Clinics that treat stroke patients need to move a weak arm through hundreds of repetitions, and a therapist's hands tire long before the patient has had enough. We want an upper limb rehabilitation robot: a powered exoskeleton for one arm of a seated patient, on wheels, that moves shoulder, elbow, forearm and wrist. It stands behind a chair or wheelchair, serves either arm, and one therapist sets it up without tools. It runs in daily sessions indoors and is wiped with disinfectant. If mains fails, the arm must not drop, and the patient must be freed without power from the wall.

We are a specialist maker and sell through dealers, who install and service the machine with ordinary tools and a small stock of spares. We mill, turn, print, paint and assemble, and buy from sheet-metal, forming, casting, moulding, extrusion, gear, rubber and electronics firms.

It plugs into 230 V through an IEC 60320 inlet. A separate screen console connects by a circular socket in a 22 mm hole.

| Need | Target or limit |
|---|---|
| Volume | 100 a year |
| Factory cost | 25,000 euros |
| Patient load | limp arm of 5 kg and 1 kg in the hand, held level at any length setting |
| Shoulder joint above floor | 900 to 1,150 mm |
| Shoulder to elbow; elbow to wrist | 270 to 330 mm; 230 to 270 mm |
| Shoulder | 40° in and out; from hanging to 30° above level; 75° inward rotation |
| Elbow; forearm; wrist | 0 to 105°; ±65°; ±50° |
| Free depth behind the shoulder joint, at its height | 330 mm |
| Floor space on its wheels | 850 x 1,000 mm |
| Clear doorway | 850 mm |
| Mass | 160 kg |
| Stability (IEC 60601-1) | 220 N push at 1.5 m height |
| Power | 800 W |

# The design

**What a limp arm weighs at the shoulder**

I share the 6 kg as 2.8 kg at an upper-arm cuff, 1.7 kg at a forearm cuff and 1.5 kg at a grip. With the arm level and both lengths at their longest, that is 9.81 x (2.8 x 0.264 + 1.7 x 0.456 + 1.5 x 0.672) = 25 N m. The robot's own arm, estimated at 15 kg with its centre 0.31 m out, adds 46 N m. The elevation joint therefore sees about 71 N m.

A balance spring would take most of this from the motor. But with the patient's arm out it would still push up with 25 N m too much, and it would need resetting for each patient. I let the motor carry the arm and fit a power-off brake.

**Over the shoulder from behind**

A pedestal beside the chair is short and stiff, but it stands where a wheelchair's wheel and the therapist want to be, and it is handed. I put a column behind the patient and a boom overhead. The shoulder centre lies 450 mm from the column's axis, which leaves 380 mm in front of its 140 mm tube.

The swing axis runs vertically through the shoulder, the elevation axis horizontally through the same point. Both turn 270°. For the other arm both work at the other end of that range and the machine rolls a shoulder's width across, so one set of links serves both sides.

A 12 mm pin, screwed by hand into one of two holes in each hub, keeps that axis to the chosen half. At the 120 N m peak the swing axis's pin meets its buffer at 85 mm radius with 1,410 N. Loaded 33 mm out of the hub, it bends at 275 N/mm², which a 12.9 shoulder screw carries. Switches in the holes tell the safety relay which side is set.

**One shoulder drive, used twice**

Swing needs less torque than elevation, but a second design would cost more than it saves. Both use a size 25 hollow strain wave reducer, 100 to 1. The plain one is rated 67 N m, 4 N m less than the elevation joint sees, so I take the high-torque version, usually rated about 87 N m. The frameless motor gives 1.4 N m, or 140 N m before losses, and the 1.5 N m brake holds 150 N m. The reducer's crossed roller bearing carries the link. The rotor's rear bearing floats against a wave washer, so it cannot fight the reducer. At the swing axis, the centre tube with its 17 mm bore passes two 7 mm cables.

**Turning about an axis that the patient occupies**

Upper-arm and forearm rotation have a limb where the shaft should be. A closed ring is stiff, but a spastic hand would have to be threaded through it. I use open arcs: C45 vee rails reaching 128° and 118° each way, on eight and four rollers, with gear sectors dowelled on. They leave openings of 113 and 103 mm inside printed guards that fill the roller nips.

With the elbow bent and the forearm level, the payload gives 9.81 x (1.7 x 0.116 + 1.5 x 0.332) = 6.8 N m. The forearm's own parts bring it to about 14 N m. Upper-arm rotation is rated 17 N m: a 2.2 N m gearmotor through an 18 to 16 belt and 204 to 20 teeth gives 25 N m before losses. Forearm rotation has 10 N m against about 4 N m from its housing, which hangs to one side.

**Keeping the elbow low**

The elbow sees the same 14 N m, against 24 N m from a size 17 reducer. Its motor on the joint's axis would add some 85 mm of height. I hang it alongside, with a 30 to 40 belt. The forearm's fork has a second pivot underneath, so the limb's load is held on both sides. The hard stops sit at 50 mm radius and take 54 / 0.05 = 1,080 N on the reducer's side, where the large bearing is.

**Two lengths to set**

With the upper arm hanging, some 21 kg pulls on its length adjustment, about 210 N. A clamp that slips would drop it. An M12 screw with a hand wheel locks itself, and two 16 mm rods in dry bushes take the bending. The forearm's slide carries less and gets a thumb screw. The wrist joint, rated 3 N m, has only about 0.8 N m from the 1.5 kg at the grip. Without a brake the hand could still sink when mains fails. Its gearmotor therefore has a 0.1 N m power-off brake like the forearm's, which holds 0.1 x 51 x 28 / 16 = 8.9 N m. I allow 20 mm more motor for it, which its supplier must confirm. A forearm shell deeper by as much all along would strike the cabinet when the arm swings back past hanging, so only its lid bulges, by 16 mm, where the motor slides.

**Lifting an overhung load**

Everything above the lift weighs about 46 kg with the patient's arm, or 450 N. The overhang is about 230 N m. The outer column slides on a fixed mast through 16 acetal pads. At the top of travel the two pad levels are still 385 mm apart, so each takes about 600 N. At a friction of 0.2 that adds 240 N, which the 1,500 N self-locking actuator lifts easily. The swing axis at its 120 N m peak could add 1,000 N of friction and stall the lift, so the controller never lets the two work at once. Linear rails would run more freely, but they need machined faces on both tubes. The pads need only shims.

**Standing up**

Arm forward is the bad case. I make the base of 12.7 mm steel plate, spread four castors on flat legs, and bolt three ballast plates at the rear, 3.2 kg each. With the front castors 212 mm ahead of the column's axis, I estimate that the rear would lift at a push of 150 N. The missing 70 N at 1.5 m is 105 N m, or 18 kg more at the ballast's 0.58 m lever, which would take a machine of 143 kg past the mass limit. The front castors instead stand 90 mm further forward, at 302 mm, which adds 143 x 9.81 x 0.09 = 126 N m and makes the base about 985 mm long. The rear then lifts at 150 + 126 / 1.5 = 234 N. That is only 6% above the 220 N asked, on estimated weights. Sideways, castors 295 mm from the middle in front and 228 mm at the rear would, with the wheels turned inward, put the tipping edge about 0.24 m from the middle. With the arm swung 45° out, 143 x 9.81 x 0.24 - 71 x 0.71 = 286 N m would be left, or 190 N. All four castors therefore stand 340 mm from the middle, which makes that lever 0.31 m, the sum 385 N m, or 257 N, and the base about 820 mm wide. The legs that reach so far weigh 5 kg more, which these sums leave out. They also leave out the elevation drive's place, up to 0.34 m to one side. Both pushes and the room under a wheelchair still have to be checked.

**Shapes for a hundred a year**

Links and housings are milled 6061: patterns or dies would not pay back, and the bearing seats need machining anyway. Pocket corners therefore have cutter radii. Base plate, ballast and legs are laser-cut S235, with each leg outline turned over for the other side. Mast, column and collar are extruded, with screw ports in the tubes' corners. The cabinet's skirt, shell and top are flame-retardant ABS, bent or formed and then routed, because they enclose mains parts. The rotation motor's cover and the forearm's shell are printed PA12. Shafts and gears are C45. Reducers, motors, brakes, sensors and belts are bought.

**Wires, stops and power cuts**

An isolating transformer feeds a 48 V supply for motion and a 24 V supply for logic. A coiled 9 mm cable rises in the column to the boom, and thinner ones go on to six equal node boards, one per arm joint. Stop buttons on the boom and on a hand-held pendant drop two contactors, and every braked joint holds. After that, the therapist's key and a held button open one brake on battery power. The board shorts that motor, so the arm sinks slowly.

**Building and servicing**

The order is base and electrics, lift, cabinet, boom, then the arm from shoulder to hand. Each shoulder drive is stacked in place from its reducer and closed with its cap and box lid. One pulley of each belt pair is open, so belts slide on. Straps and pads pull out for washing.

**Check against the brief**

The model that follows doesn't yet have the pressure-sensitive strips on the elbow's edges. They hold up its release.

- *Patient load:* met on paper, 71 N m at the longest setting against about 87. The 71 N m rests on the 15 kg estimate, and the reducer's supplier must confirm rating and fit.
- *Shoulder height:* met, 883 to 1,183 mm for 900 to 1,150. *Lengths:* met, 260 to 340 and 220 to 280 mm for 270 to 330 and 230 to 270.
- *Shoulder movement:* met, 45° each way for 40°, hanging to 45° above level for 30°, 87° inward for 75°. Outward rotation past straight ahead is missing from that joint.
- *Elbow, forearm, wrist:* met, 120°, ±75°, ±60° for 105°, ±65°, ±50°.
- *Free depth:* met, 380 mm for 330. *Floor space:* met, about 820 x 985 mm with castors swivelling, for 850 x 1,000. *Doorway:* met, about 820 mm with the arm straight ahead, for 850.
- *Mass:* met on paper, as the pieces add up to about 149 kg of 160; to be weighed.
- *Stability:* not shown yet, at about 234 N forward and 257 N sideways where 220 N is asked. Forward the margin is only 6%, on estimated weights, and sideways the drive's offset is missing. Both sums must be redone with the pieces' weights and places, and both pushes must be tested before approval.
- *Power:* met on paper. Arm 384 W, lift 96 W and logic 150 W make 630 W, about 720 W at the plug, of 800.
- *Mains failure:* not shown for upper-arm rotation, whose brake has no rating yet. It must be a power-off one that holds 14 / (15 x 18 / 16 x 204 / 20) = 0.08 N m at the motor. The other five arm joints have power-off brakes and the lift locks itself; the wrist's brake holds 8.9 N m against about 0.8. Freeing the patient on battery power is to be tested.
- *Set-up:* no tools needed; whether one therapist manages alone must be tried.
- *Connections:* met, an IEC 60320 C14 inlet and a console socket in a 22.3 mm hole.
- *Disinfectant and daily use:* open. ABS, PA12 and the arcs' finish must be tried with the clinics' agents, and the life of reducers, belts and bushes worked out.
- *Cost:* not costed. Quotes and our own work must be added up against 25,000 euros before release. The repeated shoulder drive, equal boards and absence of injection moulds serve it.

Other weak spots: the elbow passes the rotation housing at about 8 mm and the hand wheel at about 3 mm, both finger traps. Opening the first to 25 mm would lengthen the shortest upper arm by 25 - 8 = 17 mm or more, to at least 277 mm where 270 mm is asked. The elbow's leading edges therefore need pressure-sensitive strips, thin enough for the 8 mm gap, that stop the rotation at both places. Still to be worked out are the edges that lead in each direction, how far a strip must give while the rotation stops, and its lead to the elbow's board; whether it stops before a finger is hurt has to be tested. The worst guide roller may see about 1,140 N, and its supplier must confirm 1,400 N.

design.py (build123d, millimetres) builds the pieces and their assembly, and ends with product, the parts list, where each made piece names the folder of its shop programs. Its other words: bodies: what moves as one, the first standing still; joins: how the copies of a body hold; joints: a tree, each at 0 in the pose drawn; stops: copies that meet at the end of a range; couples: gears, screws, belts and cables; cables: drawn only; order: each copy with the way it comes from, and how far; show: about six seconds of the product at work; slings: cloth or cord fast to two bodies; yearly: how many are made in a year; spec: the ratings, loads, sizes and flows of such a product; drives: what moves each axis; tools: tool points with their payload; unit: two parts of one bought reducer or screw; tolerances: datums, sizes and fits that matter, by piece. Part 1 of 7:

FILE: design.py
"""Upper limb rehabilitation robot: a six-joint arm exoskeleton that hangs from a boom on a wheeled lifting column."""
import math
from contextlib import contextmanager
from functools import cache

from build123d import *


# ---- Skeleton
REACH = 450  # column axis to the shoulder centre
SHOULDER_Z = 948
UPPER_LENGTH, UPPER_LIMITS = 296, (260, 340)  # shoulder centre to elbow centre
FORE_LENGTH, FORE_LIMITS = 280, (220, 280)  # elbow centre to wrist axis
HAND_LENGTH = 52  # wrist axis to grip
SWING, SWING_LIMITS = -10, (-45, 225)  # J1, from straight ahead; the second half serves the left arm
DROOP, DROOP_LIMITS = 26, (-45, 225)  # J2, below level
TWIST, TWIST_LIMIT = -16, 90  # J3; the half below 0 serves the right arm, the other the left
FLEX, FLEX_LIMITS = 60, (0, 120)  # J4
ROLL_LIMIT = 75
WRIST_FLEX, WRIST_LIMIT = -14, 60  # J6
LIFT_RANGE = (-65, 235)

# ---- Base
CASTOR_D, CASTOR_W, CASTOR_H, CASTOR_TRAIL, CASTOR_STEM = 75, 56, 87, 26, 10
PLATE_T = BALLAST_T = 12.7
BASE_Z = CASTOR_H + PLATE_T
FLOOR_Z = BASE_Z + PLATE_T
BASE_HALF, BASE_NOSE_Y, REAR_Y = 205, -68, 462
FRONT_CASTOR, REAR_CASTOR = (340, -302), (340, 540)
FRONT_LEG = [(80, 30, 20), (200, 30, 120), (407, -215, 110), (390, -370, 55), (303, -362, 40), (200, -175, 80), (80, -120, 20)]
REAR_LEG = [(40, 350, 20), (150, 350, 40), (200, 452, 80), (404, 505, 48), (382, 600, 55), (110, 615, 70), (40, 520, 80)]
FRONT_LEG_HOLES, REAR_LEG_HOLES = [(100, 5), (100, -100), (175, -60), (170, -125)], [(62, 372), (135, 372), (62, 445), (125, 445)]
BALLAST = (-140, 140, 90, 335)
BALLAST_HOLES = [(x, y) for x in (-70, 70) for y in (110, 315)]
REAR_BALLAST, REAR_BALLAST_PLATES, REAR_BALLAST_HOLE = (-148, 148, 342, 452), 3, (95, 405)  # against a push of 220 N at 1.5 m, with the arm out in front
POST, POST_FACE, DECK_Z = 25.4, 177, 450  # frame
POST_YS = (-10, REAR_Y - POST / 2)
POST_AT = [(s * (POST_FACE - POST / 2), y) for s in (1, -1) for y in POST_YS]
DECK_T, DECK_BEND_R, DECK_FLANGE_Y, DECK_FLANGE_H = 3.04, 3.2, (22, 424), 82  # the flanges run from post to post, and carry the handle's push
DECK_FLANGE_TOP = [(DECK_FLANGE_Y[0], 32), (250, 32), (305, DECK_FLANGE_H), (395, DECK_FLANGE_H), (DECK_FLANGE_Y[1], 32)]  # their upper edge: y, height
DECK_NOTCH, DECK_RELIEF = 78, 8
POST_GROOVE = (7.4, 4.5)  # the shells' front bosses slide into these with a screw's head: width, depth
SHEET_T, SHEET_BEND_R = 1.52, 1.6
TRAY, TRAY_LIP, TRAY_RISE = (-145, 145, 92, 428), 16, 110
TRAY_Z = FLOOR_Z + BALLAST_T + TRAY_RISE
TRAY_POSTS = [(x, y) for x in (-122, 122) for y in (105, 322)]
TRANSFORMER_AT, TRANSFORMER_D, TRANSFORMER_H = (0, 212), 165, 78
MOTOR_SUPPLY, MOTOR_SUPPLY_AT, MOTOR_SUPPLY_HOLES = (225, 124, 41), (0, 362), (150, 50)
LOGIC_SUPPLY, LOGIC_SUPPLY_AT, LOGIC_SUPPLY_HOLES = (159, 97, 30), (-58, 243), (117, 77)
SHUNT, SHUNT_AT, SHUNT_HOLES = (94, 42, 35), (85, 216), (70, 24)
FILTER, FILTER_AT, FILTER_HOLES = (85, 46, 36), (85, 268), (60, 28)
COMPUTER, COMPUTER_YS, COMPUTER_HOLES = (180, 120, 50), (170, 345), (100, 100)
BATTERY, BATTERY_AT, BATTERY_HOLES = (150, 50, 65), (0, 259), (130, 30)
RAIL_Y, RAIL_LENGTH, RAIL_H = 142, 210, 7.5  # IEC 60715 top-hat rail 35 x 7.5
RELAY_X, CONTACTOR_XS, LIFT_DRIVER_X = -75, (-32, 16), 66
LIMITER_X, LIMITER = -95.5, (17.5, 60)
LOGIC_FUSE_X, BUS_FUSE_X, LIFT_FUSE_X, FUSE_TERMINAL = -59, 43.5, 88, (8, 60)
TRAY_WAY, DECK_WAY, WAY_D = (-124, 165), (115, 235), 25  # cable holes
EARTH_AT, PANEL_EARTH_AT, DECK_EARTH_AT, BASE_EARTH_AT, BOOM_EARTH_AT = (130, 405), (125, 245), (120, 440), (170, 395), (-38, 60)
WASHERS = {3: (3.2, 7, 0.5), 4: (4.3, 9, 0.8)}  # ISO 7089: bore, outside, thickness
WASHER_T, TAG_T = WASHERS[4][2], 1

# ---- Cabinet
SHELL_T, SEAM, REAR_GAP = 3, 2, 0.5
SKIRT_TOP, SKIRT_HALF = 174, 201.3
SHELL_LEVELS = [(SKIRT_TOP + SEAM, 202, BASE_NOSE_Y), (296, 199.8, -26), (308, 194.3, -25), (547, 190, -25)]  # height, half width, centre of the nose
LOWER_HALF, UPPER_HALF, NOSE_Y = SHELL_LEVELS[0][1], SHELL_LEVELS[-1][1], SHELL_LEVELS[-1][2]
SHELL_EDGE_R, SHELL_FLANGE = 4, 14
COVER_RIM, COVER_TOP, COVER_DECK = SHELL_LEVELS[-1][0] + SEAM, 608, 604
COVER_PROFILE = [(UPPER_HALF - 1.5, 578, 40), (166, COVER_TOP, 16), (154, COVER_TOP, 6), (147, COVER_DECK, 3)]
KNEE_Y, KNEE_Z, SLOPE = 300, 535, 27  # the top turns down about this line toward the rear
COVER_LAP, PANEL_GAP = 12, 1  # the cover laps over the rear panel, so that spills drip off behind it
COLUMN_SEAL, COLUMN_SEAL_T, WIPE = 162, 6, 0.2  # a wiper that stands higher than the cover's rim, and how far it presses on the column
BOSS_D, BOSS_LENGTHS, BOSS_ZS = 24, (21.3, 12), (160, 200, 420)  # bonded bosses of skirt and shells
COVER_POST_D, COVER_POSTS = 22, [(x, y) for x in (-115, 115) for y in (5, 275)]
HANDLE_BAR, HANDLE_HALF, HANDLE_R, HANDLE_LEAN = (15.875, 44.45), 150, 42, 30
HANDLE_FOOT, HANDLE_RISE, HANDLE_HOLES = (327, 465), 285, (22, 56)
PANEL_SCREW_ZS = (170, 290, 405)
INLET_AT, INLET_CUT, INLET_HOLES = (95, 190), (27.5, 47.5), 40  # IEC 60320 C14
HOOD_W, HOOD_Z, HOOD_HOLES = 64, 224, 44  # a drip hood over the inlet
HOOD_PROFILE = [(0, -5), (10, -5), (10, 3.7), (25, -2), (25, 1), (0, 11)]  # out from the panel, and up from its screws
SWITCH_AT, SWITCH_PLATE, SWITCH_BODY, SWITCH_HOLES, SWITCH_SHAFT, SWITCH_TURN = (32, 192), (48, 5), (43, 39), 36, 10, 60  # the main switch: side and depth of its plate and its body
SOCKET_AT, SOCKET_HOLE = (-95, 290), 22.3  # for the console with screen and camera
PENDANT, PENDANT_AT, PENDANT_SOCKET_AT = (60, 130, 32), (105, 385), (70, 262)
PLUG_AT, PLUG_Z = (-300, 230), 18.25
FAN_AT, FAN, FAN_T, FAN_HOLES = (0, 345), 80, 25, 71.5
VENT_W, VENT_PITCH, VENT_ROWS, VENT_X, VENT_Z = 4, 9, 7, (-140, -5), 150

# ---- Column and boom
COLUMN, COLUMN_R, TUBE_WALL, COLUMN_FOOT = 140, 10, 4, 330
MAST, MAST_CORNER, MAST_TOP = 122, 22, 1000
PORT_D, COLUMN_PORTS, MAST_PORTS = 17, 118, 86  # screw ports of the two profiles
PAD_D, PAD_T, PAD_PEG, PAD_SPREAD, PAD_INSET = 25, 4.4, 8, 24, 25
SHIM_D, SHIM_T = 14, 0.5  # picked from 0.1 to 1 for each pair of profiles, to leave 0.1 a side
MAST_WAY_Z = 225
CLEVIS, CLEVIS_FOOT, CLEVIS_LUG, CLEVIS_GAP, CLEVIS_RISE, CLEVIS_HOLES, CLEVIS_PIN = (64, 26), 12, 7, 20.4, 28, 50, 8
COLLAR, COLLAR_H, COLLAR_SCREWS = 146, 151, (43, 16)
ANCHOR_X, ANCHOR_ZS = 34, (1093, 1121)
ANCHOR_PITCH, TRAY_ANCHOR, BOOM_ANCHOR = ANCHOR_ZS[1] - ANCHOR_ZS[0], (124, 150), (0, -160)
SPIRAL_CABLE_D = 9  # 16 cores and a screen
BOOM_Z, BOOM_H, BOOM_HALF, BOOM_REAR, BOOM_WALL, BOOM_FLOOR = 1297, 63, 73, 105, 7, 8
LID_T = 3.04
COLLAR_Z = (BOOM_Z - COLLAR_H, BOOM_Z - 0.3)
BOOM_TOP = BOOM_Z + BOOM_H + LID_T
BOOM_WAY, BOOM_WAY_D, BOOM_RIBS = (0, 38), 28, (-90, -230)
BOOM_SCREW_YS = (90, -60, -210, -360, -450)
STOP_BUTTON_Y, STOP_BUTTON_HOLE, LAMP_Y, LAMP_HOLE = -276, 22.3, -100, 22.3
BUFFER_D, BUFFER_R, BUFFER_STUD = 20, 85, 10  # the hard stops of J1 and J2, 2 to 5 degrees past their ranges
SIDE_PIN_D, SIDE_PIN_L, SIDE_PIN_SEAT, SIDE_PIN_ANGLE = 12, 60, 38, 30  # a pin in one of two holes of each hub meets the buffer too, and keeps J1 and J2 to the arm in use
BAR_PIN_Z, LINK_PIN_X = 330, -193
PIN_SWITCH, PIN_SWITCH_R, PIN_SWITCH_GAP, PIN_SWITCH_HOLE = (4, 12), 26, 0.5, 4.1  # a proximity switch looks at the tip of the pin in each hole
PIN_KNOB, TETHER_R = (26, 12), 38  # the pin is turned by hand, and hangs on a wire rope
TETHER_BIGHT = [(135, 20, -12), (132, 0, 2), (108, -13, 8), (80, -5, 5)]  # the rope's slack, with which the pin draws right out: radius, angle toward the pin, height over the hub's free face
LIFT_PINS = (FLOOR_Z + CLEVIS_RISE, BOOM_Z - CLEVIS_RISE)

# ---- Shoulder drive, twice. Its z runs toward the output from the reducer's seat; the driver box lies at +y.
BARREL_D, BARREL_L, BOX_HALF, BOX_TOP, BOX_START, BOX_BLEND = 112, 96, 31, 69, 8, 8.5
BOX_POCKET, BOX_FLOOR, BOX_SEAT, BOX_MID = (47, 78), 52, 55, -52
BOX_GLAND_Z, BOX_NOTCH, BARREL_PLUG_Z = -23, (26, 12), -13
CAP_T, CAP_CHAMFER, CAP_SKIN, CAP_ROOM, CAP_PCD = 11, 6, 2.5, 90, 104
HOST_T, HOST_GAP = 25, 0.5  # the plate that carries a drive
BIG_GEAR = dict(flange=115, flange_t=9, pcd=102, hole=4.5, body=90, depth=27.5, face=21, end=33.5, bore=29, shaft=35, out=76, out_pcd=57, out_m=4, hub=42, hub_pcd=35.5, pilot=45)  # size 25
BIG_MOTOR = dict(od=85, stack=13, length=24, gap=63, bore=51, rim=2.2)
STATOR_Z, REAR_BORE, REAR_PLATE_Z, REAR_PLATE_T, REAR_PLATE_PCD = -37, 98, -59, 8, 92
ROTOR_BORE, ROTOR_END, ROTOR_SHOULDER, ROTOR_NECK = 21.5, -81.5, 55, 28
BRAKE_D, BRAKE_T, BRAKE_PCD, READER_PCD, READER_H = 66, 11, 58, 54, 5.6
BRAKE_Z = REAR_PLATE_Z - REAR_PLATE_T
ROTOR_BEARING_Z, PLATE_COLLAR = -57.5, 43  # the front face of the rotor bearing, which floats in its plate
RING_D, RING_T, MOTOR_RING_Z, OUTPUT_RING_Z = 39, 2, -81, -86.2  # encoder rings
MOTOR_RING_BORE, OUTPUT_RING_BORE, RING_PRESS = 23.5, 19, 0.04  # each is pressed against a shoulder, which sets its air gap
TUBE_D, TUBE_BORE, TUBE_HEAD, TUBE_END, TUBE_FLANGE, TUBE_FLANGE_T, TUBE_PCD = 20, 17, 24, -86.5, 40, 2.5, 32
SENSOR_D, SENSOR_FACE, SENSOR_RIM_T, SENSOR_PCD, SENSOR_SPIGOT = 100, 34, 8, 90, 2.5
SENSOR_LEAD_R, SENSOR_LEAD_AT, SENSOR_GROOVE = 22, 240, (4, 7.5)  # the lead leaves the sensor's hub here, and lies in a groove of the link: width, depth
LEAD_WAY_R, LEAD_WAY_D = 39.5, 10  # a lead's hole lets a six-way JST GH plug through
BOARD, BOARD_R, BOARD_T, BOARD_HOLES = (72, 42), 3, 1.6, (65, 35)
POWER_IN, POWER_OUT = [(-19, y) for y in (2.4, -2.4)], [[(x, y) for x in (29.3, 24.5)] for y in (3.6, -3.6)]
PHASE_WIRES, WIRE_HOLE = [(x, 18.2) for x in (-9.3, 4.2, 17.7)], 1.6
PLUG_ROWS, PLUG_TOP = (-17.3, -10.6), 5.8  # JST GH, along one edge: clear of the gland and of the bus cables, with 5 over them when mated
BUS_PLUGS, ENCODER_PLUGS = [(x, PLUG_ROWS[0]) for x in (-10.8, 0, 10.8)], [(22.2, PLUG_ROWS[0]), (-10.2, PLUG_ROWS[1])]
FORCE_PLUGS, BRAKE_PLUG, HALL_PLUG = [(x, PLUG_ROWS[1]) for x in (0.6, 10.1)], (18.4, PLUG_ROWS[1]), (27.9, PLUG_ROWS[1])
INSERT = (4, 4)  # heat-set M3: outside, length
HOLDER_T, HOLDER_BOSS, HOLDER_FOOT, HOLDER_RISE, HOLDER_HOLES = 2.5, 2.5, 13.5, 62, (9, 9)

# ---- Shoulder links, about the shoulder centre: x toward the patient, -y along the upper arm
BAR_Z, BAR_T, BAR_HUB, BAR_END, BAR_PILOT, BAR_WAY = 299, 32, 104, -240, 3, 22
HANGER_X, HANGER_HALF, HANGER_BOSS, HANGER_STEP, HANGER_WAY_Z = -209, 36, 122, 255, 272
HANGER_RECESS, HANGER_RECESS_T = (-24, 24, 90, 240), 10
HANGER_HOLES, HANGER_DOWELS = [(x, y) for x in (-232, -217) for y in (-26, 26)], [(-224.5, -12), (-224.5, 12)]
CABLE_POST, CABLE_POST_D, CABLE_POST_HEAD = (-254, 22), 26, 23
LINK_X, LINK_HUB, LINK_HALF, LINK_END = (-208, -178), 114, 42, -152
LINK_RECESS = (-117, -60, -6, 6)
ROD_X, ROD_Z, ROD_D, ROD_BORE_END, ROD_PLAY = -189.5, 30, 16, 21, 0.03
ROD_BUSH, ROD_BUSH_SPAN = (18, 20), 68  # two dry bushes on each rod: outside, length
STOP_SCREW_Y, ROD_SLOT = -125, (5.2, 3)
LEAD_M, LEAD_PITCH, LEAD_JOURNAL, LEAD_COLLAR, LEAD_COLLAR_T, LEAD_END = 12, 1.75, 10, 20, 3, 205
NUT_D, NUT_L, NUT_PLAY, NUT_FLANGE, NUT_FLANGE_T, NUT_FLATS, NUT_HOLES = 18, 12, 0.04, 37, 4, 22, 29
THRUST_D, THRUST_T, THRUST_SINK, END_FLOAT, WHEEL_PIN = 24, 4, 3.5, 0.15, (3, 24)  # a needle thrust bearing on either side of the housing

# ---- Upper-arm rotation, about the elbow centre: y toward the shoulder
CASE_FRONT, CASE_BACK, CASE_BOSS, CASE_FLOOR, CASE_HALF = 59, 88, 47, 65.5, 50
CASE_END, CASE_BOSS_END, CASE_BOSS_STEP, CASE_NOSE, CASE_WALL, CHANNEL = -130, -243, 1, 21, 6, 18.5
NOSE_FRONT = (15, 63)  # the nose is this narrow up to here, for room beside the elbow's lug
BACK_T, ROD_SEAT, ROD_END = 6, 70, 279
WHEEL_D, WHEEL_T = 40, 10
TWIST_MOTOR = dict(d=42, gearbox=40, length=100, shaft=27, shaft_d=8, pilot=25, pcd=35, start=0, m=4)
TWIST_MOTOR_Y = 59.5
COWL_R, COWL_CORNER, COWL_END, COWL_T, COWL_EDGE, COWL_PCD = 43, (32, 34, 10), -45, 2.5, 4, 74
CASE_WAYS = [(-18, -27), (26, -24)]  # cables pass here, from the motor's axis
CASE_LEAD, FLOOR_LEAD = (-232, 26), (-283, -8)  # holes for sensor leads
COWL_PANEL, COWL_DISH, COWL_SINK = (-36, -14, 2, 26), 42, 0.8  # recesses of the motor cover: in its flat, along the motor and across; in its end; their depth
CARRIAGE_END, CARRIAGE_T = -172, 10
PINION_GUARD = (-124, 13)  # a step on the carriage, with the roller studs, keeps fingers from the pinion
UPPER_ARC = dict(y=95, teeth=204, pinion=20, inner=81, outer=107, bore=86, sector_t=7.94, span=128, screw_r=93, m=5, fitted=(6, 20), ends=(113, 124), limit=TWIST_LIMIT, fixed=(11.8, 24.6), eccentric=(14, 35),
                 room=56.5, guard_screws=(66, 24.5), groove=6)
FORE_ARC = dict(y=-55, teeth=184, pinion=52, inner=76, outer=98, bore=79, sector_t=6.35, span=118, screw_r=85, m=4, fitted=(5, 16), ends=(102, 113), limit=ROLL_LIMIT, fixed=(17.5,), eccentric=(38,),
                room=51.5, guard_screws=(62, 19), groove=4)  # room: the radius that is free for the limb, inside the guard
RAIL_T, PLATE_LEVEL, STOP_PIN = 11, 21, (4, 20)  # a carriage's plate lies so far from its rail's free face
ROLLER_D, ROLLER_T, ROLLER_M, ROLLER_THROW, ROLLER_PLAY = 25, 10, 8, 0.5, 0.03  # the inner rollers are set on eccentric studs
ROLLER_ROOT = 9.5  # radius at the bottom of the vee
ROLLER_HUB_D, ROLLER_HUB_L = 16, 4  # the hub lengthens the wheel's needle bearing, and the stud's flange is as wide
NIP_GAP, NIP_WALL, NIP_PASSAGE = 1, 4, 12  # a guard fills the nips of the inner rollers: its gap to them and to the rail, its wall beyond the last, and its opening between two
HEAD_LEAD = (11, 8.5)  # a read head's lead passes a notch of its carriage: width, and distance from the head
SIDE_PEG, SIDE_PEG_ANGLE, SIDE_PEG_GROOVE = (4, 12), -17.5, (13, 2.5)  # a peg on the upper sector meets a plunger in the carriage, which keeps J3 to the arm in use
PLUNGER = dict(m=12, thread=14, pin=6, travel=6, flats=14, hexagon=7, knob=(25, 24), boss=(20, 8.5))
ARC_DOWEL, ARC_DOWEL_ANGLE, ARC_DOWEL_POSITION = (4, 16), 87, 0.03
MODULE, BACKLASH, ARC_SCREW_ANGLES = 1, 0.06, (-70, -35, 0, 35, 70)
SCALE_T, READ_HEAD = 1.3, (12, 18, 9)
HTD5 = dict(pitch=5, back=1.17, land=0.57, tooth=2.06, root=1.4, tip=0.75)
HTD3 = dict(pitch=3, back=0.8, land=0.38, tooth=1.15, root=0.9, tip=0.45)
BELT_W, PULLEY_FACE, PULLEY_FLANGE, PULLEY_HUB_L = 9, 10.5, 1.2, 7.5
TWIST_BELT, ELBOW_BELT, WRIST_BELT = (HTD5, 18, 16, 99), (HTD3, 40, 30, 114), (HTD5, 28, 16, 48)  # teeth of the driven pulley, the motor's pulley and the belt; one pulley of each pair is open, so the belt slides on
TWIST_CENTRES, ELBOW_CENTRES, WRIST_CENTRES = 205, 116.9, 64.3
TAKE_UP = 1.5  # the twist and wrist motors slide so far each way to tension their belts
TWIST_PULLEY_Y, ELBOW_PULLEY_Z, WRIST_PULLEY_X = 66.5, 109, -121

# ---- Elbow, about its centre: z is its axis
ELBOW_R, ELBOW_Z, ELBOW_LID_T, ELBOW_CHAMFER, ELBOW_SCREW_Y = 45, (81, 118), 15, 10, 39.5
ELBOW_ROOM, ELBOW_SHELF, ELBOW_FLOOR, ELBOW_WELL, ELBOW_BOARD = 36, 111, 87, (-102, -41, -41, 41), (-79, 92)
ELBOW_LID_ROOM, LID_SKIN = 35, 2.5
ELBOW_GLANDS, ELBOW_LEAD, ELBOW_LEAD_D = [(-50, -20), (-50, 20)], (-50, 0), 10  # all cables pass the underside, which clears the twist housing
IDLER_D, IDLER_W, IDLER_M, IDLER_AT, IDLER_PIVOT, IDLER_ARM = 16, 10, 5, (-45, 13.4), (-29, 28.5), (11, 6)  # it swings in and takes up the 3 of slack with which the elbow belt goes on
LUG_Z, FOOT, FOOT_Z = 100, (31, 58, 79), (71, 92)  # the two feet that carry the upper arc
LUG_NECK, LUG_SHOULDER, LUG_ROOT = (34.5, 47.5), 61.5, 12  # the lug is cranked: it passes the forearm's carriage at full flexion, and keeps 8 from the twist housing
SMALL_GEAR = dict(flange=84, flange_t=7, pcd=74, hole=3.5, body=64, depth=28.5, face=20, end=35.5, bore=19, shaft=24, out=54, out_pcd=40, out_m=3, hub=32, hub_pcd=25.5, pilot=30)  # size 17
SMALL_MOTOR = dict(od=50, stack=14, length=22, gap=35, bore=26, rim=1.6)
CAN_D, CAN_Z, CAN_CAP_T = 74, (-3, 82.5), 4
CAN_COLLAR, CAN_COLLAR_Z = 75.5, 56
CAN_STATOR_Z, CAN_WEB, CAN_ROOM, CAN_PCD, CAN_CAP_PCD, CAN_WAY = 58, (44, 52), 62, 62, 68, (-29.5, 2.5)
CAN_WAY_W = 7
CAN_BEARING_Z, CAN_BOSS, SMALL_BRAKE = 100, (28, 108), (46, 25, 40)
PUCK_D, PUCK_T, PUCK_EARS, MAGNET_STUB = 24, 10, 15.5, 6  # on-axis encoder
ARM_Z, ARM_HUB, ARM_STRIP = (-78, -68), 68, (-16, 14)
ELBOW_STOP_R, ELBOW_STOP_D, ELBOW_STOP_PAST, ELBOW_STOP_TOP = 50, 14, 1, 78  # two posts on the upper fork meet two buffers under the housing, so many degrees past the range
ELBOW_BUFFER, ELBOW_BUFFER_ANGLES = (16, 8, 12), (229, 131)  # length, stud and its length; for extension and for flexion
UPPER_FORK_Z, LOWER_FORK_Z, FORK_HUBS, FORK_FOOT, FORK_FOOT_Z = (52, 61.8), (-66, -58), (60, 66), (-14, 12.5, 38.5, 11), 90
FORK_SLOT = [(16, -31, 3), (18, -38, 3)]  # in the lower fork: centre and radius of each end
PIVOT_D, PIVOT_HEAD, PIVOT_PRESS = 17, 22, 0.05

# ---- Forearm, about the elbow centre: -y toward the hand, x toward the thumb
FORE_R, FORE_TOP, FORE_BOTTOM, FORE_SEAM, FORE_WALL = 45, -91, -206, -107, 2.5
FORE_LID_T, FORE_CHAMFER, FORE_LID_ROOM, FORE_SCREW_Z = 16, 14, 30, 38.5
LID_BULGE = (21, 16)  # room for the end of the wrist motor, which slides with the forearm's length: inner radius, height
CHASSIS_T, CHEEK_T, BLOCK_BOTTOM, ROLL_PLATE_T = 8, 10, -158, 8
GUARD_GAP, GUARD_END, FORE_BUSH = 1.5, -51, (-194, 8)
GUARD_CORNER, CHASSIS_LEAD = (-117, 18), (-131, 24)  # the guard is cut back round the outer rollers
BUSH_HOLE, BUSH_FLATS, BUSH_WALL = 12.7, 11.4, 2.4  # cut-out of the strain relief bushing
SHELL_SCREW_YS, FORE_HOLDERS = (-128, -FORE_LENGTH), ((-160, 1), (-212, -1))
ROLL_MOTOR = dict(d=36, gearbox=40, length=99, shaft=29, shaft_d=10, pilot=22, pcd=28, start=45, m=3)
WRIST_MOTOR = dict(d=36, gearbox=38, length=100, shaft=28, shaft_d=8, pilot=22, pcd=28, start=45, m=3)
ROLL_GEAR_T, ROLL_GEAR_HUB = 7, (19, 11)
KEY, KEY_CHAMFER, KEY_SEAT, KEYWAY = (3, 16), 0.2, 1.8, 1.4  # DIN 6885 A: its side and length, its edges, and the depths in shaft and hub
CARRIER_X, CARRIER_FLOOR, CARRIER_R, CARRIER_WALL = (-131, -99.1), -122, (28, 21), 2.2
MOTOR_PLATE_T, MOTOR_PLATE_HOLES, GRIP_LEAD, GRIP_LEAD_D = 3.04, [(42, -14), (42, 14)], (31, 0), 8
TONGUE, TONGUE_R, HEAD_TOP, HEAD_HALF, THUMB_AT = (-38, 46, -15, 15), 5.5, -87, 28, (36, -21)
ISLAND, HEAD_HOLES = (25.5, 46, -11, 11), [(-32, 0), (40.5, -6), (40.5, 6)]
COVER_HALF, COVER_ENDS, BELLOWS = 17.5, (-22, 108), (-40, 5, 0.4, 18)  # the head's tail covers the slot on the elbow's side, a bellows on the hand's: its far end, height, cloth, pleats
LEVER_X, LEVER_HUB, LEVER_HUB_END, LEVER_EYE = (-72, -62), 28, -86, 56
WRIST_STOP_R, WRIST_STOP_W, WRIST_STOP_HALF, WRIST_STOP_PAST = 11.2, 5, 12, 2  # a lug on the lever's hub: radius, width, half angle, degrees past the range
GRIP_D, GRIP_CORE, GRIP_X, GRIP_COLLAR, GRIP_SENSOR = 32, 24, (-57, 68), 44, (46, 12, 38)
CUFF_W, CUFF_T, CUFF_PAD, STRAP_W, STRAP_T = 34, 5, 5, 25, 1.5
STRAP_SLOT, STRAP_SLOT_INSET, PAD_HALF = (3.6, 23), 7, 97  # the strap's slots, and the half angle of the pads
UPPER_CUFF, FORE_CUFF = (62, 108, 76), (56, 105, -116)  # outer radius, half angle, middle; both lie clear of their arc's rollers
CUFF_SENSOR = (26, 6)
FORE_SENSOR, FORE_SENSOR_PCD, FORE_SENSOR_HOLES, FORE_SEAT = (46, 16), 36, 20, (-62, 16)  # the forearm cuff's sensor, and the level and half width of the cuff's seat on it
BRIDGE, BRIDGE_T, BRIDGE_SPAN, BRIDGE_HOLES = (-124.5, -96.5, -34.5, 34.5), 8, 38, (17, 57)  # it carries that sensor over the wrist head's tail

# ---- Standard parts
BEARINGS = {"6805": (25, 37, 7), "6802": (15, 24, 5), "688": (8, 16, 5)}
WAVE_WASHERS = {"688": (12, 15.7, 1, 1.3, 0.2), "6805": (31.5, 36.6, 1.5, 2.3, 0.3)}  # behind a bearing that floats: bore, outside, fitted and free height, strip
WRIST_SHIM, WRIST_END_PLAY = (20, 23.8, 1), 0.05  # behind the upper wrist bearing's outer ring: bore, outside, and a thickness that is picked to leave the shaft this end play
SHOULDER_SCREWS = {5: dict(m=4, thread=8, neck=(3, 2), head=(9, 4), key=2.5), 6: dict(m=5, thread=9.5, neck=(3.86, 2.4), head=(10, 4.5), key=3), 12: dict(m=10, thread=16, neck=(7.91, 3), head=(18, 8), key=6)}  # ISO 7379, by shoulder
PITCH = {2.9: 1.3, 3: 0.5, 4: 0.7, 5: 0.8, 6: 1, 8: 1.25, 10: 1.5, 12: 1.5}
TAP_DRILL = {2.9: 2.3, 3: 2.5, 4: 3.3, 5: 4.2, 6: 5, 8: 6.8, 10: 8.5, 12: 10.5}
CLEARANCE = {2.9: 3.4, 3: 3.4, 4: 4.5, 5: 5.5, 6: 6.6, 8: 9}
COUNTERBORE = {2.9: 6.2, 3: 6, 4: 7.6, 5: 9.2, 6: 11, 8: 14}
CAP_HEAD = {3: (5.5, 2.5), 4: (7, 3), 5: (8.5, 4), 6: (10, 5), 8: (13, 6)}  # head diameter, key
GLAND_M, LEAD_IN, SMALL_CHAMFER = 12, 0.5, 1.2
BOND, PRESS, SEAT_PRESS, SLIP = 0.04, 0.02, 0.01, 0.02  # play of a glued seat; how far a pin's hole and a bearing's seat (N7) are under size, and a sliding hole over

UP, DOWN = (Align.CENTER, Align.CENTER, Align.MIN), (Align.CENTER, Align.CENTER, Align.MAX)
WAYS = {"+x": (1, 0, 0), "-x": (-1, 0, 0), "+y": (0, 1, 0), "-y": (0, -1, 0), "+z": (0, 0, 1), "-z": (0, 0, -1)}


def frame(origin, x="+x", z="+z"):
    return Plane(origin, x_dir=WAYS[x], z_dir=WAYS[z]).location


def polar(r, angle, centre=(0, 0)):
    return centre[0] + r * math.cos(math.radians(angle)), centre[1] + r * math.sin(math.radians(angle))


def bolt_circle(d, count, start=0, centre=(0, 0)):
    return [polar(d / 2, start + 360 * k / count, centre) for k in range(count)]


def grid(size, centre=(0, 0)):
    return [(centre[0] + i * size[0] / 2, centre[1] + j * size[1] / 2) for i in (-1, 1) for j in (-1, 1)]


def both_sides(points):
    return [(s * x, y) for s in (1, -1) for x, y in points]


def spots(way, level, points, on=Location()):
    """Places on a face that looks along way and lies at level; points give the other two coordinates."""
    k = "xyz".index(way[1])
    return [on * Plane((*p[:k], level, *p[k:]), z_dir=WAYS[way]).location for p in points]


# ---- Frames of the links
HERE = Location()
SHOULDER = Pos(0, -REACH, SHOULDER_Z) * Rot(0, 0, SWING)
UPPER = SHOULDER * Rot(DROOP, 0, 0)
SLIDE = UPPER * Pos(0, -UPPER_LENGTH, 0)
ELBOW = SLIDE * Rot(0, TWIST, 0)
FOREARM = ELBOW * Rot(0, 0, FLEX)
WRIST = FOREARM * Pos(0, -FORE_LENGTH, 0)
HAND = WRIST * Rot(WRIST_FLEX, 0, 0)
HOST_FACE = HOST_GAP + HOST_T
J1 = frame((0, -REACH, BOOM_Z + HOST_FACE), "-x", "-z")
J1_ON_BAR = frame((0, 0, BOOM_Z + HOST_FACE - SHOULDER_Z), "-x", "-z")
J2_ON_HANGER = frame((HANGER_X - HOST_FACE, 0, 0), "+y", "+x")
DRIVES = (J1, SHOULDER * J2_ON_HANGER)
OUTPUTS = (SHOULDER * J1_ON_BAR, UPPER * J2_ON_HANGER)
ON_UPPER_ARC = frame((0, UPPER_ARC["y"], 0), "-x", "+y")
ON_FORE_ARC = frame((0, FORE_ARC["y"], 0), "-x", "-y")
ON_ELBOW_GEAR = frame((0, 0, ELBOW_Z[0]), "+x", "-z")
ON_CAN = Pos(-ELBOW_CENTRES, 0, 0)
ALONG_X = frame((0, 0, 0), "+y", "+x")
ALONG_Y = frame((0, 0, 0), "-x", "+y")
ON_HANDLE = Pos(0, *HANDLE_FOOT) * Rot(-HANDLE_LEAN, 0, 0)
ON_PANEL = frame((0, REAR_Y, 0), "-x", "+y")


def centres(arc):
    return MODULE * (arc["teeth"] + arc["pinion"]) / 2


def rollers(arc, kind):
    """Where the fixed rollers stand outside the rail, or the eccentric ones inside it."""
    r = arc["outer"] + ROLLER_ROOT + ROLLER_PLAY if kind == "fixed" else arc["inner"] - ROLLER_ROOT - ROLLER_PLAY
    return [Rot(0, 0, s * angle) * Pos(r, 0, 0) for angle in arc[kind] for s in (-1, 1)]


def stop_angle(arc):
    return sum(arc["ends"]) / 2


def head_back(arc):
    """The radius of a read head's inner face; its outer corners keep 0.3 from the scale."""
    return math.sqrt((arc["bore"] - SCALE_T - 0.3) ** 2 - (READ_HEAD[1] / 2) ** 2) - READ_HEAD[0]


PINION_X = -centres(UPPER_ARC)
TWIST_MOTOR_X = PINION_X - TWIST_CENTRES
ROLL_GEAR_X = -centres(FORE_ARC)
ROLL_PLATE_Y = FORE_ARC["y"] - PLATE_LEVEL
ROLL_MOTOR_Y = ROLL_PLATE_Y - ROLL_PLATE_T
CARRIAGE_Y = UPPER_ARC["y"] + PLATE_LEVEL
PINION_TEETH = (UPPER_ARC["y"] + RAIL_T + 0.5, CARRIAGE_Y - 1)
CHASSIS_UNDER = FORE_TOP - CHASSIS_T
BRIDGE_TOP = FORE_SEAT[0] - FORE_SENSOR[1]
WRIST_SEAT = (BEARINGS["6802"][1] + SLIP, BEARINGS["6802"][2] + WRIST_SHIM[2] + WRIST_END_PLAY)  # that bearing's bore in the wrist head, and its depth
TWIST_HOLDER = Pos(TWIST_MOTOR_X, TWIST_MOTOR_Y, 0) * Rot(0, -45, 0) * frame((TWIST_MOTOR["d"] / 2 + 1.5, 0, 0), "-y", "+x")
HOLDER_PLACES = [SLIDE * TWIST_HOLDER] + [FOREARM * frame((CHASSIS_UNDER, y, s * (FORE_R - FORE_WALL - 0.5)), "-x", "-z" if s > 0 else "+z") for y, s in FORE_HOLDERS]
BOARD_ON_HOLDER = Pos(HOLDER_RISE, 0, HOLDER_T + HOLDER_BOSS)
BOARD_IN_BOX = frame((0, BOX_SEAT, BOX_MID), "-z", "+y")
BOARD_IN_ELBOW = frame((ELBOW_BOARD[0], 0, ELBOW_BOARD[1]), "-y", "+z")
BOARD_PLACES = [*(at * BOARD_IN_BOX for at in DRIVES), ELBOW * BOARD_IN_ELBOW, *(at * BOARD_ON_HOLDER for at in HOLDER_PLACES)]
PUCK_IN_CAN = frame((0, 0, CAN_WEB[0] - SMALL_BRAKE[1]), "+x", "-z")
PUCK_ON_ARM = frame((0, 0, ARM_Z[0]), "+x", "-z")
PUCK_ON_CARRIER = frame((CARRIER_X[0], 0, 0), "+z", "-x")
PUCK_PLACES = [ELBOW * ON_CAN * PUCK_IN_CAN, ELBOW * PUCK_ON_ARM, WRIST * PUCK_ON_CARRIER]


# ---- Sketches
def rect(u0, u1, v0, v1, r=0):
    with BuildSketch() as sketch:
        with Locations(((u0 + u1) / 2, (v0 + v1) / 2)):
            RectangleRounded(abs(u1 - u0), abs(v1 - v0), r) if r else Rectangle(abs(u1 - u0), abs(v1 - v0))
    return sketch.sketch


def centred(size, at=(0, 0), r=0):
    return rect(at[0] - size[0] / 2, at[0] + size[0] / 2, at[1] - size[1] / 2, at[1] + size[1] / 2, r)


def disc(d, *at, bore=0):
    with BuildSketch() as sketch:
        with Locations(*(at or [(0, 0)])):
            Circle(d / 2)
            if bore:
                Circle(bore / 2, mode=Mode.SUBTRACT)
    return sketch.sketch


def blend(shape, r, *near):
    """The shape with the corners nearest to these points rounded."""
    with BuildSketch() as sketch:
        add(shape)
        for point in near:
            fillet(sketch.vertices().sort_by_distance((*point, 0))[0], r)
    return sketch.sketch


def outline(*corners):
    """A polygon; a third number rounds that corner."""
    with BuildSketch() as sketch:
        Polygon(*[c[:2] for c in corners], align=None)
        for c in corners:
            if len(c) > 2:
                fillet(sketch.vertices().sort_by_distance((*c[:2], 0))[0], c[2])
    return sketch.sketch


def wrap(*circles):
    """The taut line round circles (u, v, radius), given anticlockwise; one with a negative radius presses on it from outside."""
    normals = []
    for a, b in zip(circles, circles[1:] + circles[:1]):
        heading, span = math.atan2(b[1] - a[1], b[0] - a[0]), math.dist(a[:2], b[:2])
        normals.append(math.degrees(heading - math.acos((a[2] - b[2]) / span)))
    with BuildSketch() as sketch:
        with BuildLine():
            for k, (a, b) in enumerate(zip(circles, circles[1:] + circles[:1])):
                turn = (normals[k] - normals[k - 1]) % 360 - 360 * (a[2] < 0)
                if a[2]:
                    ThreePointArc(*(polar(a[2], normals[k] - turn * f, a) for f in (1, 0.5, 0)))
                Line(polar(a[2], normals[k], a), polar(b[2], normals[k], b))
        make_face()
    return sketch.sketch


def band(inner, outer, start, end):
    """Part of a ring, between two angles."""
    with BuildSketch() as sketch:
        with BuildLine():
            for r in (inner, outer):
                ThreePointArc(polar(r, start), polar(r, (start + end) / 2), polar(r, end))
            for angle in (start, end):
                Line(polar(inner, angle), polar(outer, angle))
        make_face()
    return sketch.sketch


def arc_slot(r, width, start, end):
    with BuildSketch() as sketch:
        SlotArc(Edge.make_three_point_arc(*((*polar(r, a), 0) for a in (start, (start + end) / 2, end))), width)
    return sketch.sketch


def slots(width, *at):
    """Slots along u in which a motor slides."""
    with BuildSketch() as sketch:
        with Locations(*at):
            SlotCenterToCenter(2 * TAKE_UP, width)
    return sketch.sketch


def gear_outline(teeth, first, last):
    """Involute teeth of 20 degrees, numbered from the one on +x: their points, anticlockwise."""
    pitch, pressure = MODULE * teeth / 2, math.radians(20)
    base, root, tip = pitch * math.cos(pressure), pitch - 1.25 * MODULE, pitch + MODULE
    involute = lambda a: math.tan(a) - a
    half = lambda r: math.degrees((math.pi * MODULE / 2 - BACKLASH) / (2 * pitch) + involute(pressure) - involute(math.acos(min(1, base / r))))
    radii = [root, base, pitch, pitch + MODULE / 2, tip] if base > root else [root, pitch, tip]
    return [polar(r, 360 * k / teeth + s * half(r)) for k in range(first, last + 1) for s in (-1, 1) for r in radii[::-s]]


# ---- Features, added to the part that is being built
def pad(shape, axis, a, b, mode=Mode.ADD, on=HERE):
    """Extrudes a sketch of the other two coordinates from a to b along an axis."""
    low, high = min(a, b), max(a, b)
    plane = {"x": Plane.YZ.offset(low), "y": Plane.XZ.offset(-high), "z": Plane.XY.offset(low)}[axis]
    plane = Plane(on * plane.location)
    extrude([plane * face for face in shape.faces()], high - low, dir=plane.z_dir, mode=mode)


def pocket(shape, axis, a, b, on=HERE):
    pad(shape, axis, a, b, Mode.SUBTRACT, on)


def turned(*profile, mode=Mode.ADD):
    """Revolves a profile of (diameter, z) about z."""
    revolve(Plane.XZ * outline(*[(p[0] / 2, *p[1:]) for p in profile]).face(), Axis.Z, mode=mode)


def drill(places, d, depth, lead_in=0):
    with Locations(*places):
        Cylinder(d / 2, depth, align=DOWN, mode=Mode.SUBTRACT)
        if lead_in:
            Cone(d / 2, d / 2 + lead_in, lead_in, align=DOWN, mode=Mode.SUBTRACT)


def tap(places, m, depth, through=False):
    drill(places, m, depth)
    if not through:
        drill(places, TAP_DRILL[m], depth + math.ceil(4 * PITCH[m]) / 2)


def bearing_seat(size):
    """The bore that holds a bearing's outer ring, and its depth."""
    return BEARINGS[size][1] - SEAT_PRESS, BEARINGS[size][2]


def floating_seat(size):
    """The bore in which a bearing's outer ring slides against a wave washer, and its depth."""
    return BEARINGS[size][1] + SLIP, BEARINGS[size][2] + WAVE_WASHERS[size][2]


def bevel(part, axis, level, size, how=chamfer):
    """Chamfers or rounds the outer edge of the end face that lies at this level."""
    k = "xyz".index(axis)
    face = max((f for f in part.faces().filter_by((Axis.X, Axis.Y, Axis.Z)[k]) if abs(tuple(f.center())[k] - level) < 1e-4), key=lambda f: f.area)
    how(face.outer_wire().edges(), size)


@cache
def make_screw(standard, m, length):
    head, key = CAP_HEAD[round(m)]
    with BuildPart() as screw:
        Cylinder(m / 2, length, align=DOWN)
        top = {"ISO4762": m, "ISO7380": 0.55 * m, "TAPPING": 2.4}.get(standard, 0)
        if standard == "ISO4762":
            Cylinder(head / 2, top, align=UP)
        elif standard == "ISO10642":
            Cone(m / 2, 1.12 * m, 0.62 * m, align=DOWN)
        elif top:
            turned((0, 0), (1.9 * m, 0), (1.9 * m, 0.2 * top), (1.5 * m, 0.7 * top), (m, top), (0, top))
        with BuildSketch(Plane.XY.offset(top)):
            RegularPolygon((key if standard == "ISO4762" else m / 2 + 0.5 * (standard != "ISO4026")) / 2, 6, major_radius=False)
        extrude(amount=-0.4 * m, mode=Mode.SUBTRACT)
    return screw.part


class Screws:
    """A set of equal screws: where their heads bear, how much they clamp, and the frames in which the set stands."""
    every = []

    def __init__(self, name, m, length, grip, places, frames=(HERE,), standard="ISO4762"):
        self.name, self.m, self.length, self.grip, self.places, self.frames, self.standard = name, m, length, grip, places, frames, standard
        Screws.every.append(self)

    def clear(self, sink=0, on=HERE):
        """Their clearance holes, with a counterbore of that depth."""
        places = [on * p for p in self.places]
        drill(places, CLEARANCE[self.m], self.grip)
        with Locations(*places):
            if self.standard == "ISO10642":
                Cone(CLEARANCE[self.m] / 2, 1.12 * self.m, 1.12 * self.m - CLEARANCE[self.m] / 2, align=DOWN, mode=Mode.SUBTRACT)
            if sink:
                Cylinder(1.12 * self.m if self.standard == "ISO10642" else COUNTERBORE[self.m] / 2, sink, align=UP, mode=Mode.SUBTRACT)

    def mouths(self, on):
        return [on * p * Pos(0, 0, -self.grip) for p in self.places]

    def depth(self):
        return math.ceil(2 * (self.length - self.grip + 1.5 * PITCH[self.m] + 0.1)) / 2

    def thread(self, through=0, on=HERE):
        """Their tapped holes: blind, or through a wall of that thickness."""
        if self.standard == "TAPPING":
            drill(self.mouths(on), TAP_DRILL[self.m], through or self.depth())
        else:
            tap(self.mouths(on), self.m, through or self.depth(), bool(through))

    def unit_holes(self, depth, on=HERE):
        drill(self.mouths(on), self.m, depth)

    def unit_threads(self, depth, on=HERE):
        return [thread(self.m, p, depth) for p in self.mouths(on)]

    def fitted(self):
        screw = make_screw(self.standard, self.m, self.length)
        return [at * p * screw for at in self.frames for p in self.places]


@cache
def make_shoulder_screw(d, length):  # its shoulder ends on z = 0
    m, long, (neck, neck_l), (head, head_h), key = SHOULDER_SCREWS[d].values()
    with BuildPart() as screw:
        turned((0, -long), (m - PITCH[m], -long), (m, PITCH[m] / 2 - long), (m, -neck_l), (neck, -neck_l), (neck, 0), (0.94 * d, 0), (d, 0.03 * d), (d, length), (head, length), (head, length + head_h), (0, length + head_h))
        with BuildSketch(Plane.XY.offset(length + head_h)):
            RegularPolygon(key / 2, 6, major_radius=False)
        extrude(amount=-0.55 * head_h, mode=Mode.SUBTRACT)
    return screw.part


class FittedScrews(Screws):
    """Shoulder screws that clamp under the head, while the ground shoulder sits in reamed holes of the tapped piece."""

    def __init__(self, name, d, shoulder, grip, places, frames):
        super().__init__(name, SHOULDER_SCREWS[d]["m"], shoulder + SHOULDER_SCREWS[d]["thread"], grip, places, frames, "ISO7379")
        self.d, self.shoulder = d, shoulder

    def clear(self, sink=0, on=HERE):
        drill([on * p for p in self.places], self.d + 0.5, self.grip)
        drill([on * p * Pos(0, 0, sink) for p in self.places], SHOULDER_SCREWS[self.d]["head"][0] + 0.5, sink)

    def thread(self, through=0, on=HERE):
        super().thread(through, on)
        drill(self.mouths(on), self.d + SLIP, round(self.shoulder - self.grip + 0.6, 1), 0.3)

    def fitted(self):
        return [at * p * Pos(0, 0, -self.shoulder) * make_shoulder_screw(self.d, self.shoulder) for at in self.frames for p in self.places]


def thread(m, mouth, depth, male=False, pitch=None):
    ends = [[round(v, 3) for v in p.position] for p in (mouth, mouth * Pos(0, 0, -depth))]
    return {"male": male, "d": m, "pitch": pitch or PITCH[m], "from": ends[0], "to": ends[1]}


def pitch_radius(form, teeth):
    return form["pitch"] * teeth / (2 * math.pi)


def belt_slant(belt, span):
    return math.asin((pitch_radius(belt[0], belt[1]) - pitch_radius(belt[0], belt[2])) / span)


def belt_lead(belt, span, turn):
    """How far along the upper run the first belt tooth lies when the driven pulley stands at turn."""
    return (math.pi / 2 - belt_slant(belt, span) - math.radians(turn)) * pitch_radius(belt[0], belt[1]) % belt[0]["pitch"]


def motor_turn(belt, span, turn, near):
    """The angle of the motor's pulley, close to near, at which its grooves take the belt's teeth."""
    slant, step = belt_slant(belt, span), 360 / belt[2]
    past = (belt_lead(belt, span, turn) - span * math.cos(slant)) / pitch_radius(belt[0], belt[2])
    return near + (math.degrees(math.pi / 2 - slant - past) - near + step / 2) % step - step / 2


PINION_TURN = 180 / UPPER_ARC["pinion"] - TWIST * UPPER_ARC["teeth"] / UPPER_ARC["pinion"]

PINION = SLIDE * Pos(PINION_X, 0, 0) * ALONG_Y * Rot(0, 0, PINION_TURN)
TWIST_SHAFT = SLIDE * Pos(TWIST_MOTOR_X, 0, 0) * ALONG_Y * Rot(0, 0, motor_turn(TWIST_BELT, TWIST_CENTRES, PINION_TURN, 135))
ELBOW_SHAFT = ELBOW * ON_CAN * Rot(0, 0, 180 + motor_turn(ELBOW_BELT, ELBOW_CENTRES, 0, 180))
WRIST_SHAFT = HAND * ALONG_X
WRIST_MOTOR_SHAFT = WRIST * Pos(0, WRIST_CENTRES, 0) * ALONG_X * Rot(0, 0, motor_turn(WRIST_BELT, WRIST_CENTRES, WRIST_FLEX, 0))
ROLL_SHAFT = FOREARM * Pos(ROLL_GEAR_X, ROLL_MOTOR_Y, 0) * frame((0, 0, 0), "-x", "-y") * Rot(0, 180, 0) * Rot(0, 0, 180 + 180 / FORE_ARC["pinion"])
PULLEY_PLACES = [PINION * Pos(0, 0, TWIST_PULLEY_Y), TWIST_SHAFT * Pos(0, 0, TWIST_PULLEY_Y), WRIST_MOTOR_SHAFT * Pos(0, 0, WRIST_PULLEY_X), ELBOW_SHAFT * Pos(0, 0, ELBOW_PULLEY_Z)]
BELT_MID = PULLEY_HUB_L + PULLEY_FLANGE + PULLEY_FACE / 2
FLAT = 0.5  # depth of a shaft's flat
ROLL_GEAR_Z = ROLL_PLATE_T + 2.5
KEY_Z, KEY_FLOOR = ROLL_GEAR_Z + (ROLL_GEAR_T + ROLL_GEAR_HUB[1]) / 2, ROLL_MOTOR["shaft_d"] / 2 - KEY_SEAT
WRIST_MOTOR_X = CARRIER_X[0] - MOTOR_PLATE_T
ELBOW_IDLER_Z = ELBOW_SHELF + IDLER_ARM[1]

# ---- Screws: base and cabinet
LEG_SCREWS = Screws("Leg screw", 8, 25, PLATE_T, spots("-z", CASTOR_H, both_sides(FRONT_LEG_HOLES + REAR_LEG_HOLES)))
BALLAST_SCREWS = Screws("Ballast screw", 8, 25, PLATE_T, spots("-z", BASE_Z, BALLAST_HOLES))
REAR_BALLAST_SCREWS = Screws("Rear ballast screw", 8, 50, REAR_BALLAST_PLATES * BALLAST_T, spots("+z", FLOOR_Z + REAR_BALLAST_PLATES * BALLAST_T, both_sides([REAR_BALLAST_HOLE])))
POST_SCREWS = Screws("Post screw", 8, 25, PLATE_T, spots("-z", BASE_Z, POST_AT))
MAST_SCREWS = Screws("Mast screw", 8, 30, PLATE_T, spots("-z", BASE_Z, grid((MAST_PORTS, MAST_PORTS))))
FOOT_CLEVIS_SCREWS = Screws("Foot clevis screw", 6, 25, PLATE_T, spots("-z", BASE_Z, both_sides([(CLEVIS_HOLES / 2, 0)])))
TRANSFORMER_SCREWS = Screws("Transformer screw", 8, 90, TRANSFORMER_H, spots("+z", FLOOR_Z + BALLAST_T + TRANSFORMER_H, [TRANSFORMER_AT]))
TRAY_SCREWS = Screws("Tray screw, thread lock", 5, 10, SHEET_T, spots("+z", TRAY_Z + SHEET_T, TRAY_POSTS))
TRAY_UNITS = [(MOTOR_SUPPLY_HOLES, MOTOR_SUPPLY_AT), (SHUNT_HOLES, SHUNT_AT), (FILTER_HOLES, FILTER_AT)]
UNIT_SCREWS = Screws("Supply screw, thread lock", 4, 5, SHEET_T, spots("-z", TRAY_Z, [p for holes, at in TRAY_UNITS for p in grid(holes, at)]))  # a supply takes 4 of screw at most
LOGIC_SUPPLY_SCREWS = Screws("Logic supply screw, thread lock", 3, 4, SHEET_T + WASHERS[3][2], spots("-z", TRAY_Z - WASHERS[3][2], grid(LOGIC_SUPPLY_HOLES, LOGIC_SUPPLY_AT)))  # and this one 2
TRAY_ANCHOR_SCREWS = Screws("Tray anchor screw, thread lock", 4, 8, SHEET_T, spots("-z", TRAY_Z, [(TRAY_ANCHOR[0], TRAY_ANCHOR[1] + s * ANCHOR_PITCH / 2) for s in (-1, 1)]))
RAIL_SCREWS = Screws("Rail screw", 4, 8, 1 + SHEET_T, spots("+z", TRAY_Z + SHEET_T + 1, both_sides([(RAIL_LENGTH / 2 - 8, RAIL_Y)])))
EARTH_SCREWS = Screws("Earth screw", 4, 8, TAG_T + SHEET_T, spots("+z", TRAY_Z + SHEET_T + TAG_T, [EARTH_AT]))
DECK_EARTH_SCREWS = Screws("Deck earth screw", 4, 10, DECK_T + TAG_T, spots("+z", DECK_Z + DECK_T, [DECK_EARTH_AT]))
BONDING_SCREWS = Screws("Bonding screw", 4, 8, TAG_T + WASHER_T, [Pos(0, 0, TAG_T + WASHER_T)], [Pos(*BASE_EARTH_AT, FLOOR_Z), Pos(*BOOM_EARTH_AT, BOOM_Z + BOOM_FLOOR)])  # on masked spots
PANEL_EARTH_SCREWS = Screws("Panel earth screw", 4, 10, SHEET_T + TAG_T, spots("+y", REAR_Y + SHEET_T, [PANEL_EARTH_AT]), standard="ISO7380")
DECK_SCREWS = Screws("Deck screw, thread lock", 8, 16, DECK_T, spots("+z", DECK_Z + DECK_T, POST_AT))
TOP_COMPUTER_SCREWS = Screws("Control computer screw, thread lock", 4, 8, DECK_T, spots("-z", DECK_Z, grid(COMPUTER_HOLES, (0, COMPUTER_YS[0]))))
LOW_COMPUTER_SCREWS = Screws("Scene computer screw, thread lock", 4, 8, DECK_T, spots("+z", DECK_Z + DECK_T, grid(COMPUTER_HOLES, (0, COMPUTER_YS[1]))))
BATTERY_SCREWS = Screws("Battery screw, thread lock", 4, 8, DECK_T, spots("-z", DECK_Z, grid(BATTERY_HOLES, BATTERY_AT)))
BOSS_AT = [(y, z) for z in BOSS_ZS for y in POST_YS]
SHELL_SCREWS = Screws("Shell screw", 4, 30, POST - POST_GROOVE[1], [p for way, s in (("-x", 1), ("+x", -1)) for p in spots(way, s * (POST_FACE - POST + POST_GROOVE[1]), BOSS_AT[1::2])])
PEG_SCREWS = Screws("Shell peg screw, nylon patch", 4, 10, 0, [p for way, s in (("-x", 1), ("+x", -1)) for p in spots(way, s * POST_FACE, BOSS_AT[::2])])
COVER_SCREWS = Screws("Cover screw", 5, 16, DECK_T, spots("-z", DECK_Z, COVER_POSTS))
HANDLE_FACE = HANDLE_HALF - HANDLE_BAR[0] / 2
HANDLE_SCREWS = Screws("Handle screw, thread lock", 8, 16, DECK_T, [p for way, s in (("-x", 1), ("+x", -1)) for p in spots(way, s * (HANDLE_FACE - DECK_T), [(0, z) for z in HANDLE_HOLES], ON_HANDLE)])
PANEL_SCREWS = Screws("Panel screw", 4, 10, SHEET_T, spots("+y", REAR_Y + SHEET_T, both_sides([(POST_FACE - POST / 2, z) for z in PANEL_SCREW_ZS])), standard="ISO7380")
FAN_SCREWS = Screws("Fan screw, thread lock", 4, 30, SHEET_T + FAN_T, spots("+y", REAR_Y + SHEET_T, grid((FAN_HOLES, FAN_HOLES), FAN_AT)), standard="ISO7380")
INLET_SCREWS = Screws("Inlet screw", 3, 10, 3 + SHEET_T, spots("+y", REAR_Y + SHEET_T + 3, [(INLET_AT[0] + s * INLET_HOLES / 2, INLET_AT[1]) for s in (-1, 1)]), standard="ISO7380")
HOOD_SCREWS = Screws("Hood screw", 2.9, 6.5, SHEET_T, spots("-y", REAR_Y, [(INLET_AT[0] + s * HOOD_HOLES / 2, HOOD_Z) for s in (-1, 1)]), standard="TAPPING")
SWITCH_SCREWS = Screws("Main switch screw", 4, 16, SWITCH_PLATE[1] + SHEET_T, spots("+y", REAR_Y + SHEET_T + SWITCH_PLATE[1], grid((SWITCH_HOLES, SWITCH_HOLES), SWITCH_AT)), standard="ISO7380")

# ---- Screws: column, boom and shoulder
COLLAR_SCREWS_SET = Screws("Collar screw, thread lock", 4, 6, 2, spots("-y", -COLUMN / 2 - 2, both_sides([(COLLAR_SCREWS[0], BOOM_Z - COLLAR_SCREWS[1])])), standard="ISO7380")
ANCHOR_SCREWS = Screws("Anchor screw", 4, 10, TUBE_WALL, spots("-y", -COLUMN / 2, [(ANCHOR_X, z) for z in ANCHOR_ZS]), standard="ISO7380")
BOOM_ANCHOR_SCREWS = Screws("Boom anchor screw, thread lock", 4, 10, 3.5, spots("-z", BOOM_Z + BOOM_FLOOR - 3.5, [(BOOM_ANCHOR[0], BOOM_ANCHOR[1] + s * ANCHOR_PITCH / 2) for s in (-1, 1)]))
BOOM_SCREWS = Screws("Boom screw", 8, 30, BOOM_FLOOR, spots("+z", BOOM_Z + BOOM_FLOOR, grid((COLUMN_PORTS, COLUMN_PORTS))))
HEAD_CLEVIS_SCREWS = Screws("Head clevis screw", 6, 20, BOOM_FLOOR, spots("+z", BOOM_Z + BOOM_FLOOR, both_sides([(CLEVIS_HOLES / 2, 0)])))
BOOM_LID_SCREWS = Screws("Boom lid screw", 3, 10, LID_T, spots("+z", BOOM_TOP, both_sides([(BOOM_HALF - BOOM_WALL + 2.8, y) for y in BOOM_SCREW_YS])), standard="ISO10642")
REDUCER_SCREWS = Screws("Shoulder reducer screw", 4, 25, 17, spots("+z", 17, bolt_circle(BIG_GEAR["pcd"], 12, 15)), DRIVES)
ROTOR_SCREWS = Screws("Rotor screw, thread lock", 3, 16, 12, spots("-z", -BIG_GEAR["end"] - 12, bolt_circle(BIG_GEAR["hub_pcd"], 6)), DRIVES)
PLATE_SCREWS = Screws("Bearing plate screw", 3, 16, REAR_PLATE_T, spots("-z", BRAKE_Z, bolt_circle(REAR_PLATE_PCD, 4, 45)), DRIVES)
BRAKE_SCREWS = Screws("Shoulder brake screw", 3, 16, BRAKE_T, spots("-z", BRAKE_Z - BRAKE_T, bolt_circle(BRAKE_PCD, 3, 30)), DRIVES)
READER_SCREWS = Screws("Reader screw", 3, 10, READER_H, spots("-z", BRAKE_Z - BRAKE_T - READER_H, bolt_circle(READER_PCD, 3, 0)), DRIVES)
SENSOR_SCREWS = Screws("Torque sensor screw, thread lock", 4, 12, 7, spots("+z", BIG_GEAR["face"] + 7, bolt_circle(BIG_GEAR["out_pcd"], 12, 15)), OUTPUTS)
LINK_SCREWS = Screws("Link screw, thread lock", 5, 25, 17.5, spots("+z", SENSOR_FACE + 17.5, bolt_circle(SENSOR_PCD, 4, -15) + bolt_circle(SENSOR_PCD, 4, 15)), OUTPUTS)
TUBE_SCREWS = Screws("Centre tube screw, thread lock", 3, 8, TUBE_FLANGE_T, spots("+z", SENSOR_FACE - 0.5, bolt_circle(TUBE_PCD, 3, 90)), OUTPUTS, "ISO10642")
BARREL_PLUG_SCREWS = Screws("Barrel plug screw, thread lock", 4, 8, 0, spots("-x", -BARREL_D / 2, [(0, BARREL_PLUG_Z)]), DRIVES, "ISO7380")
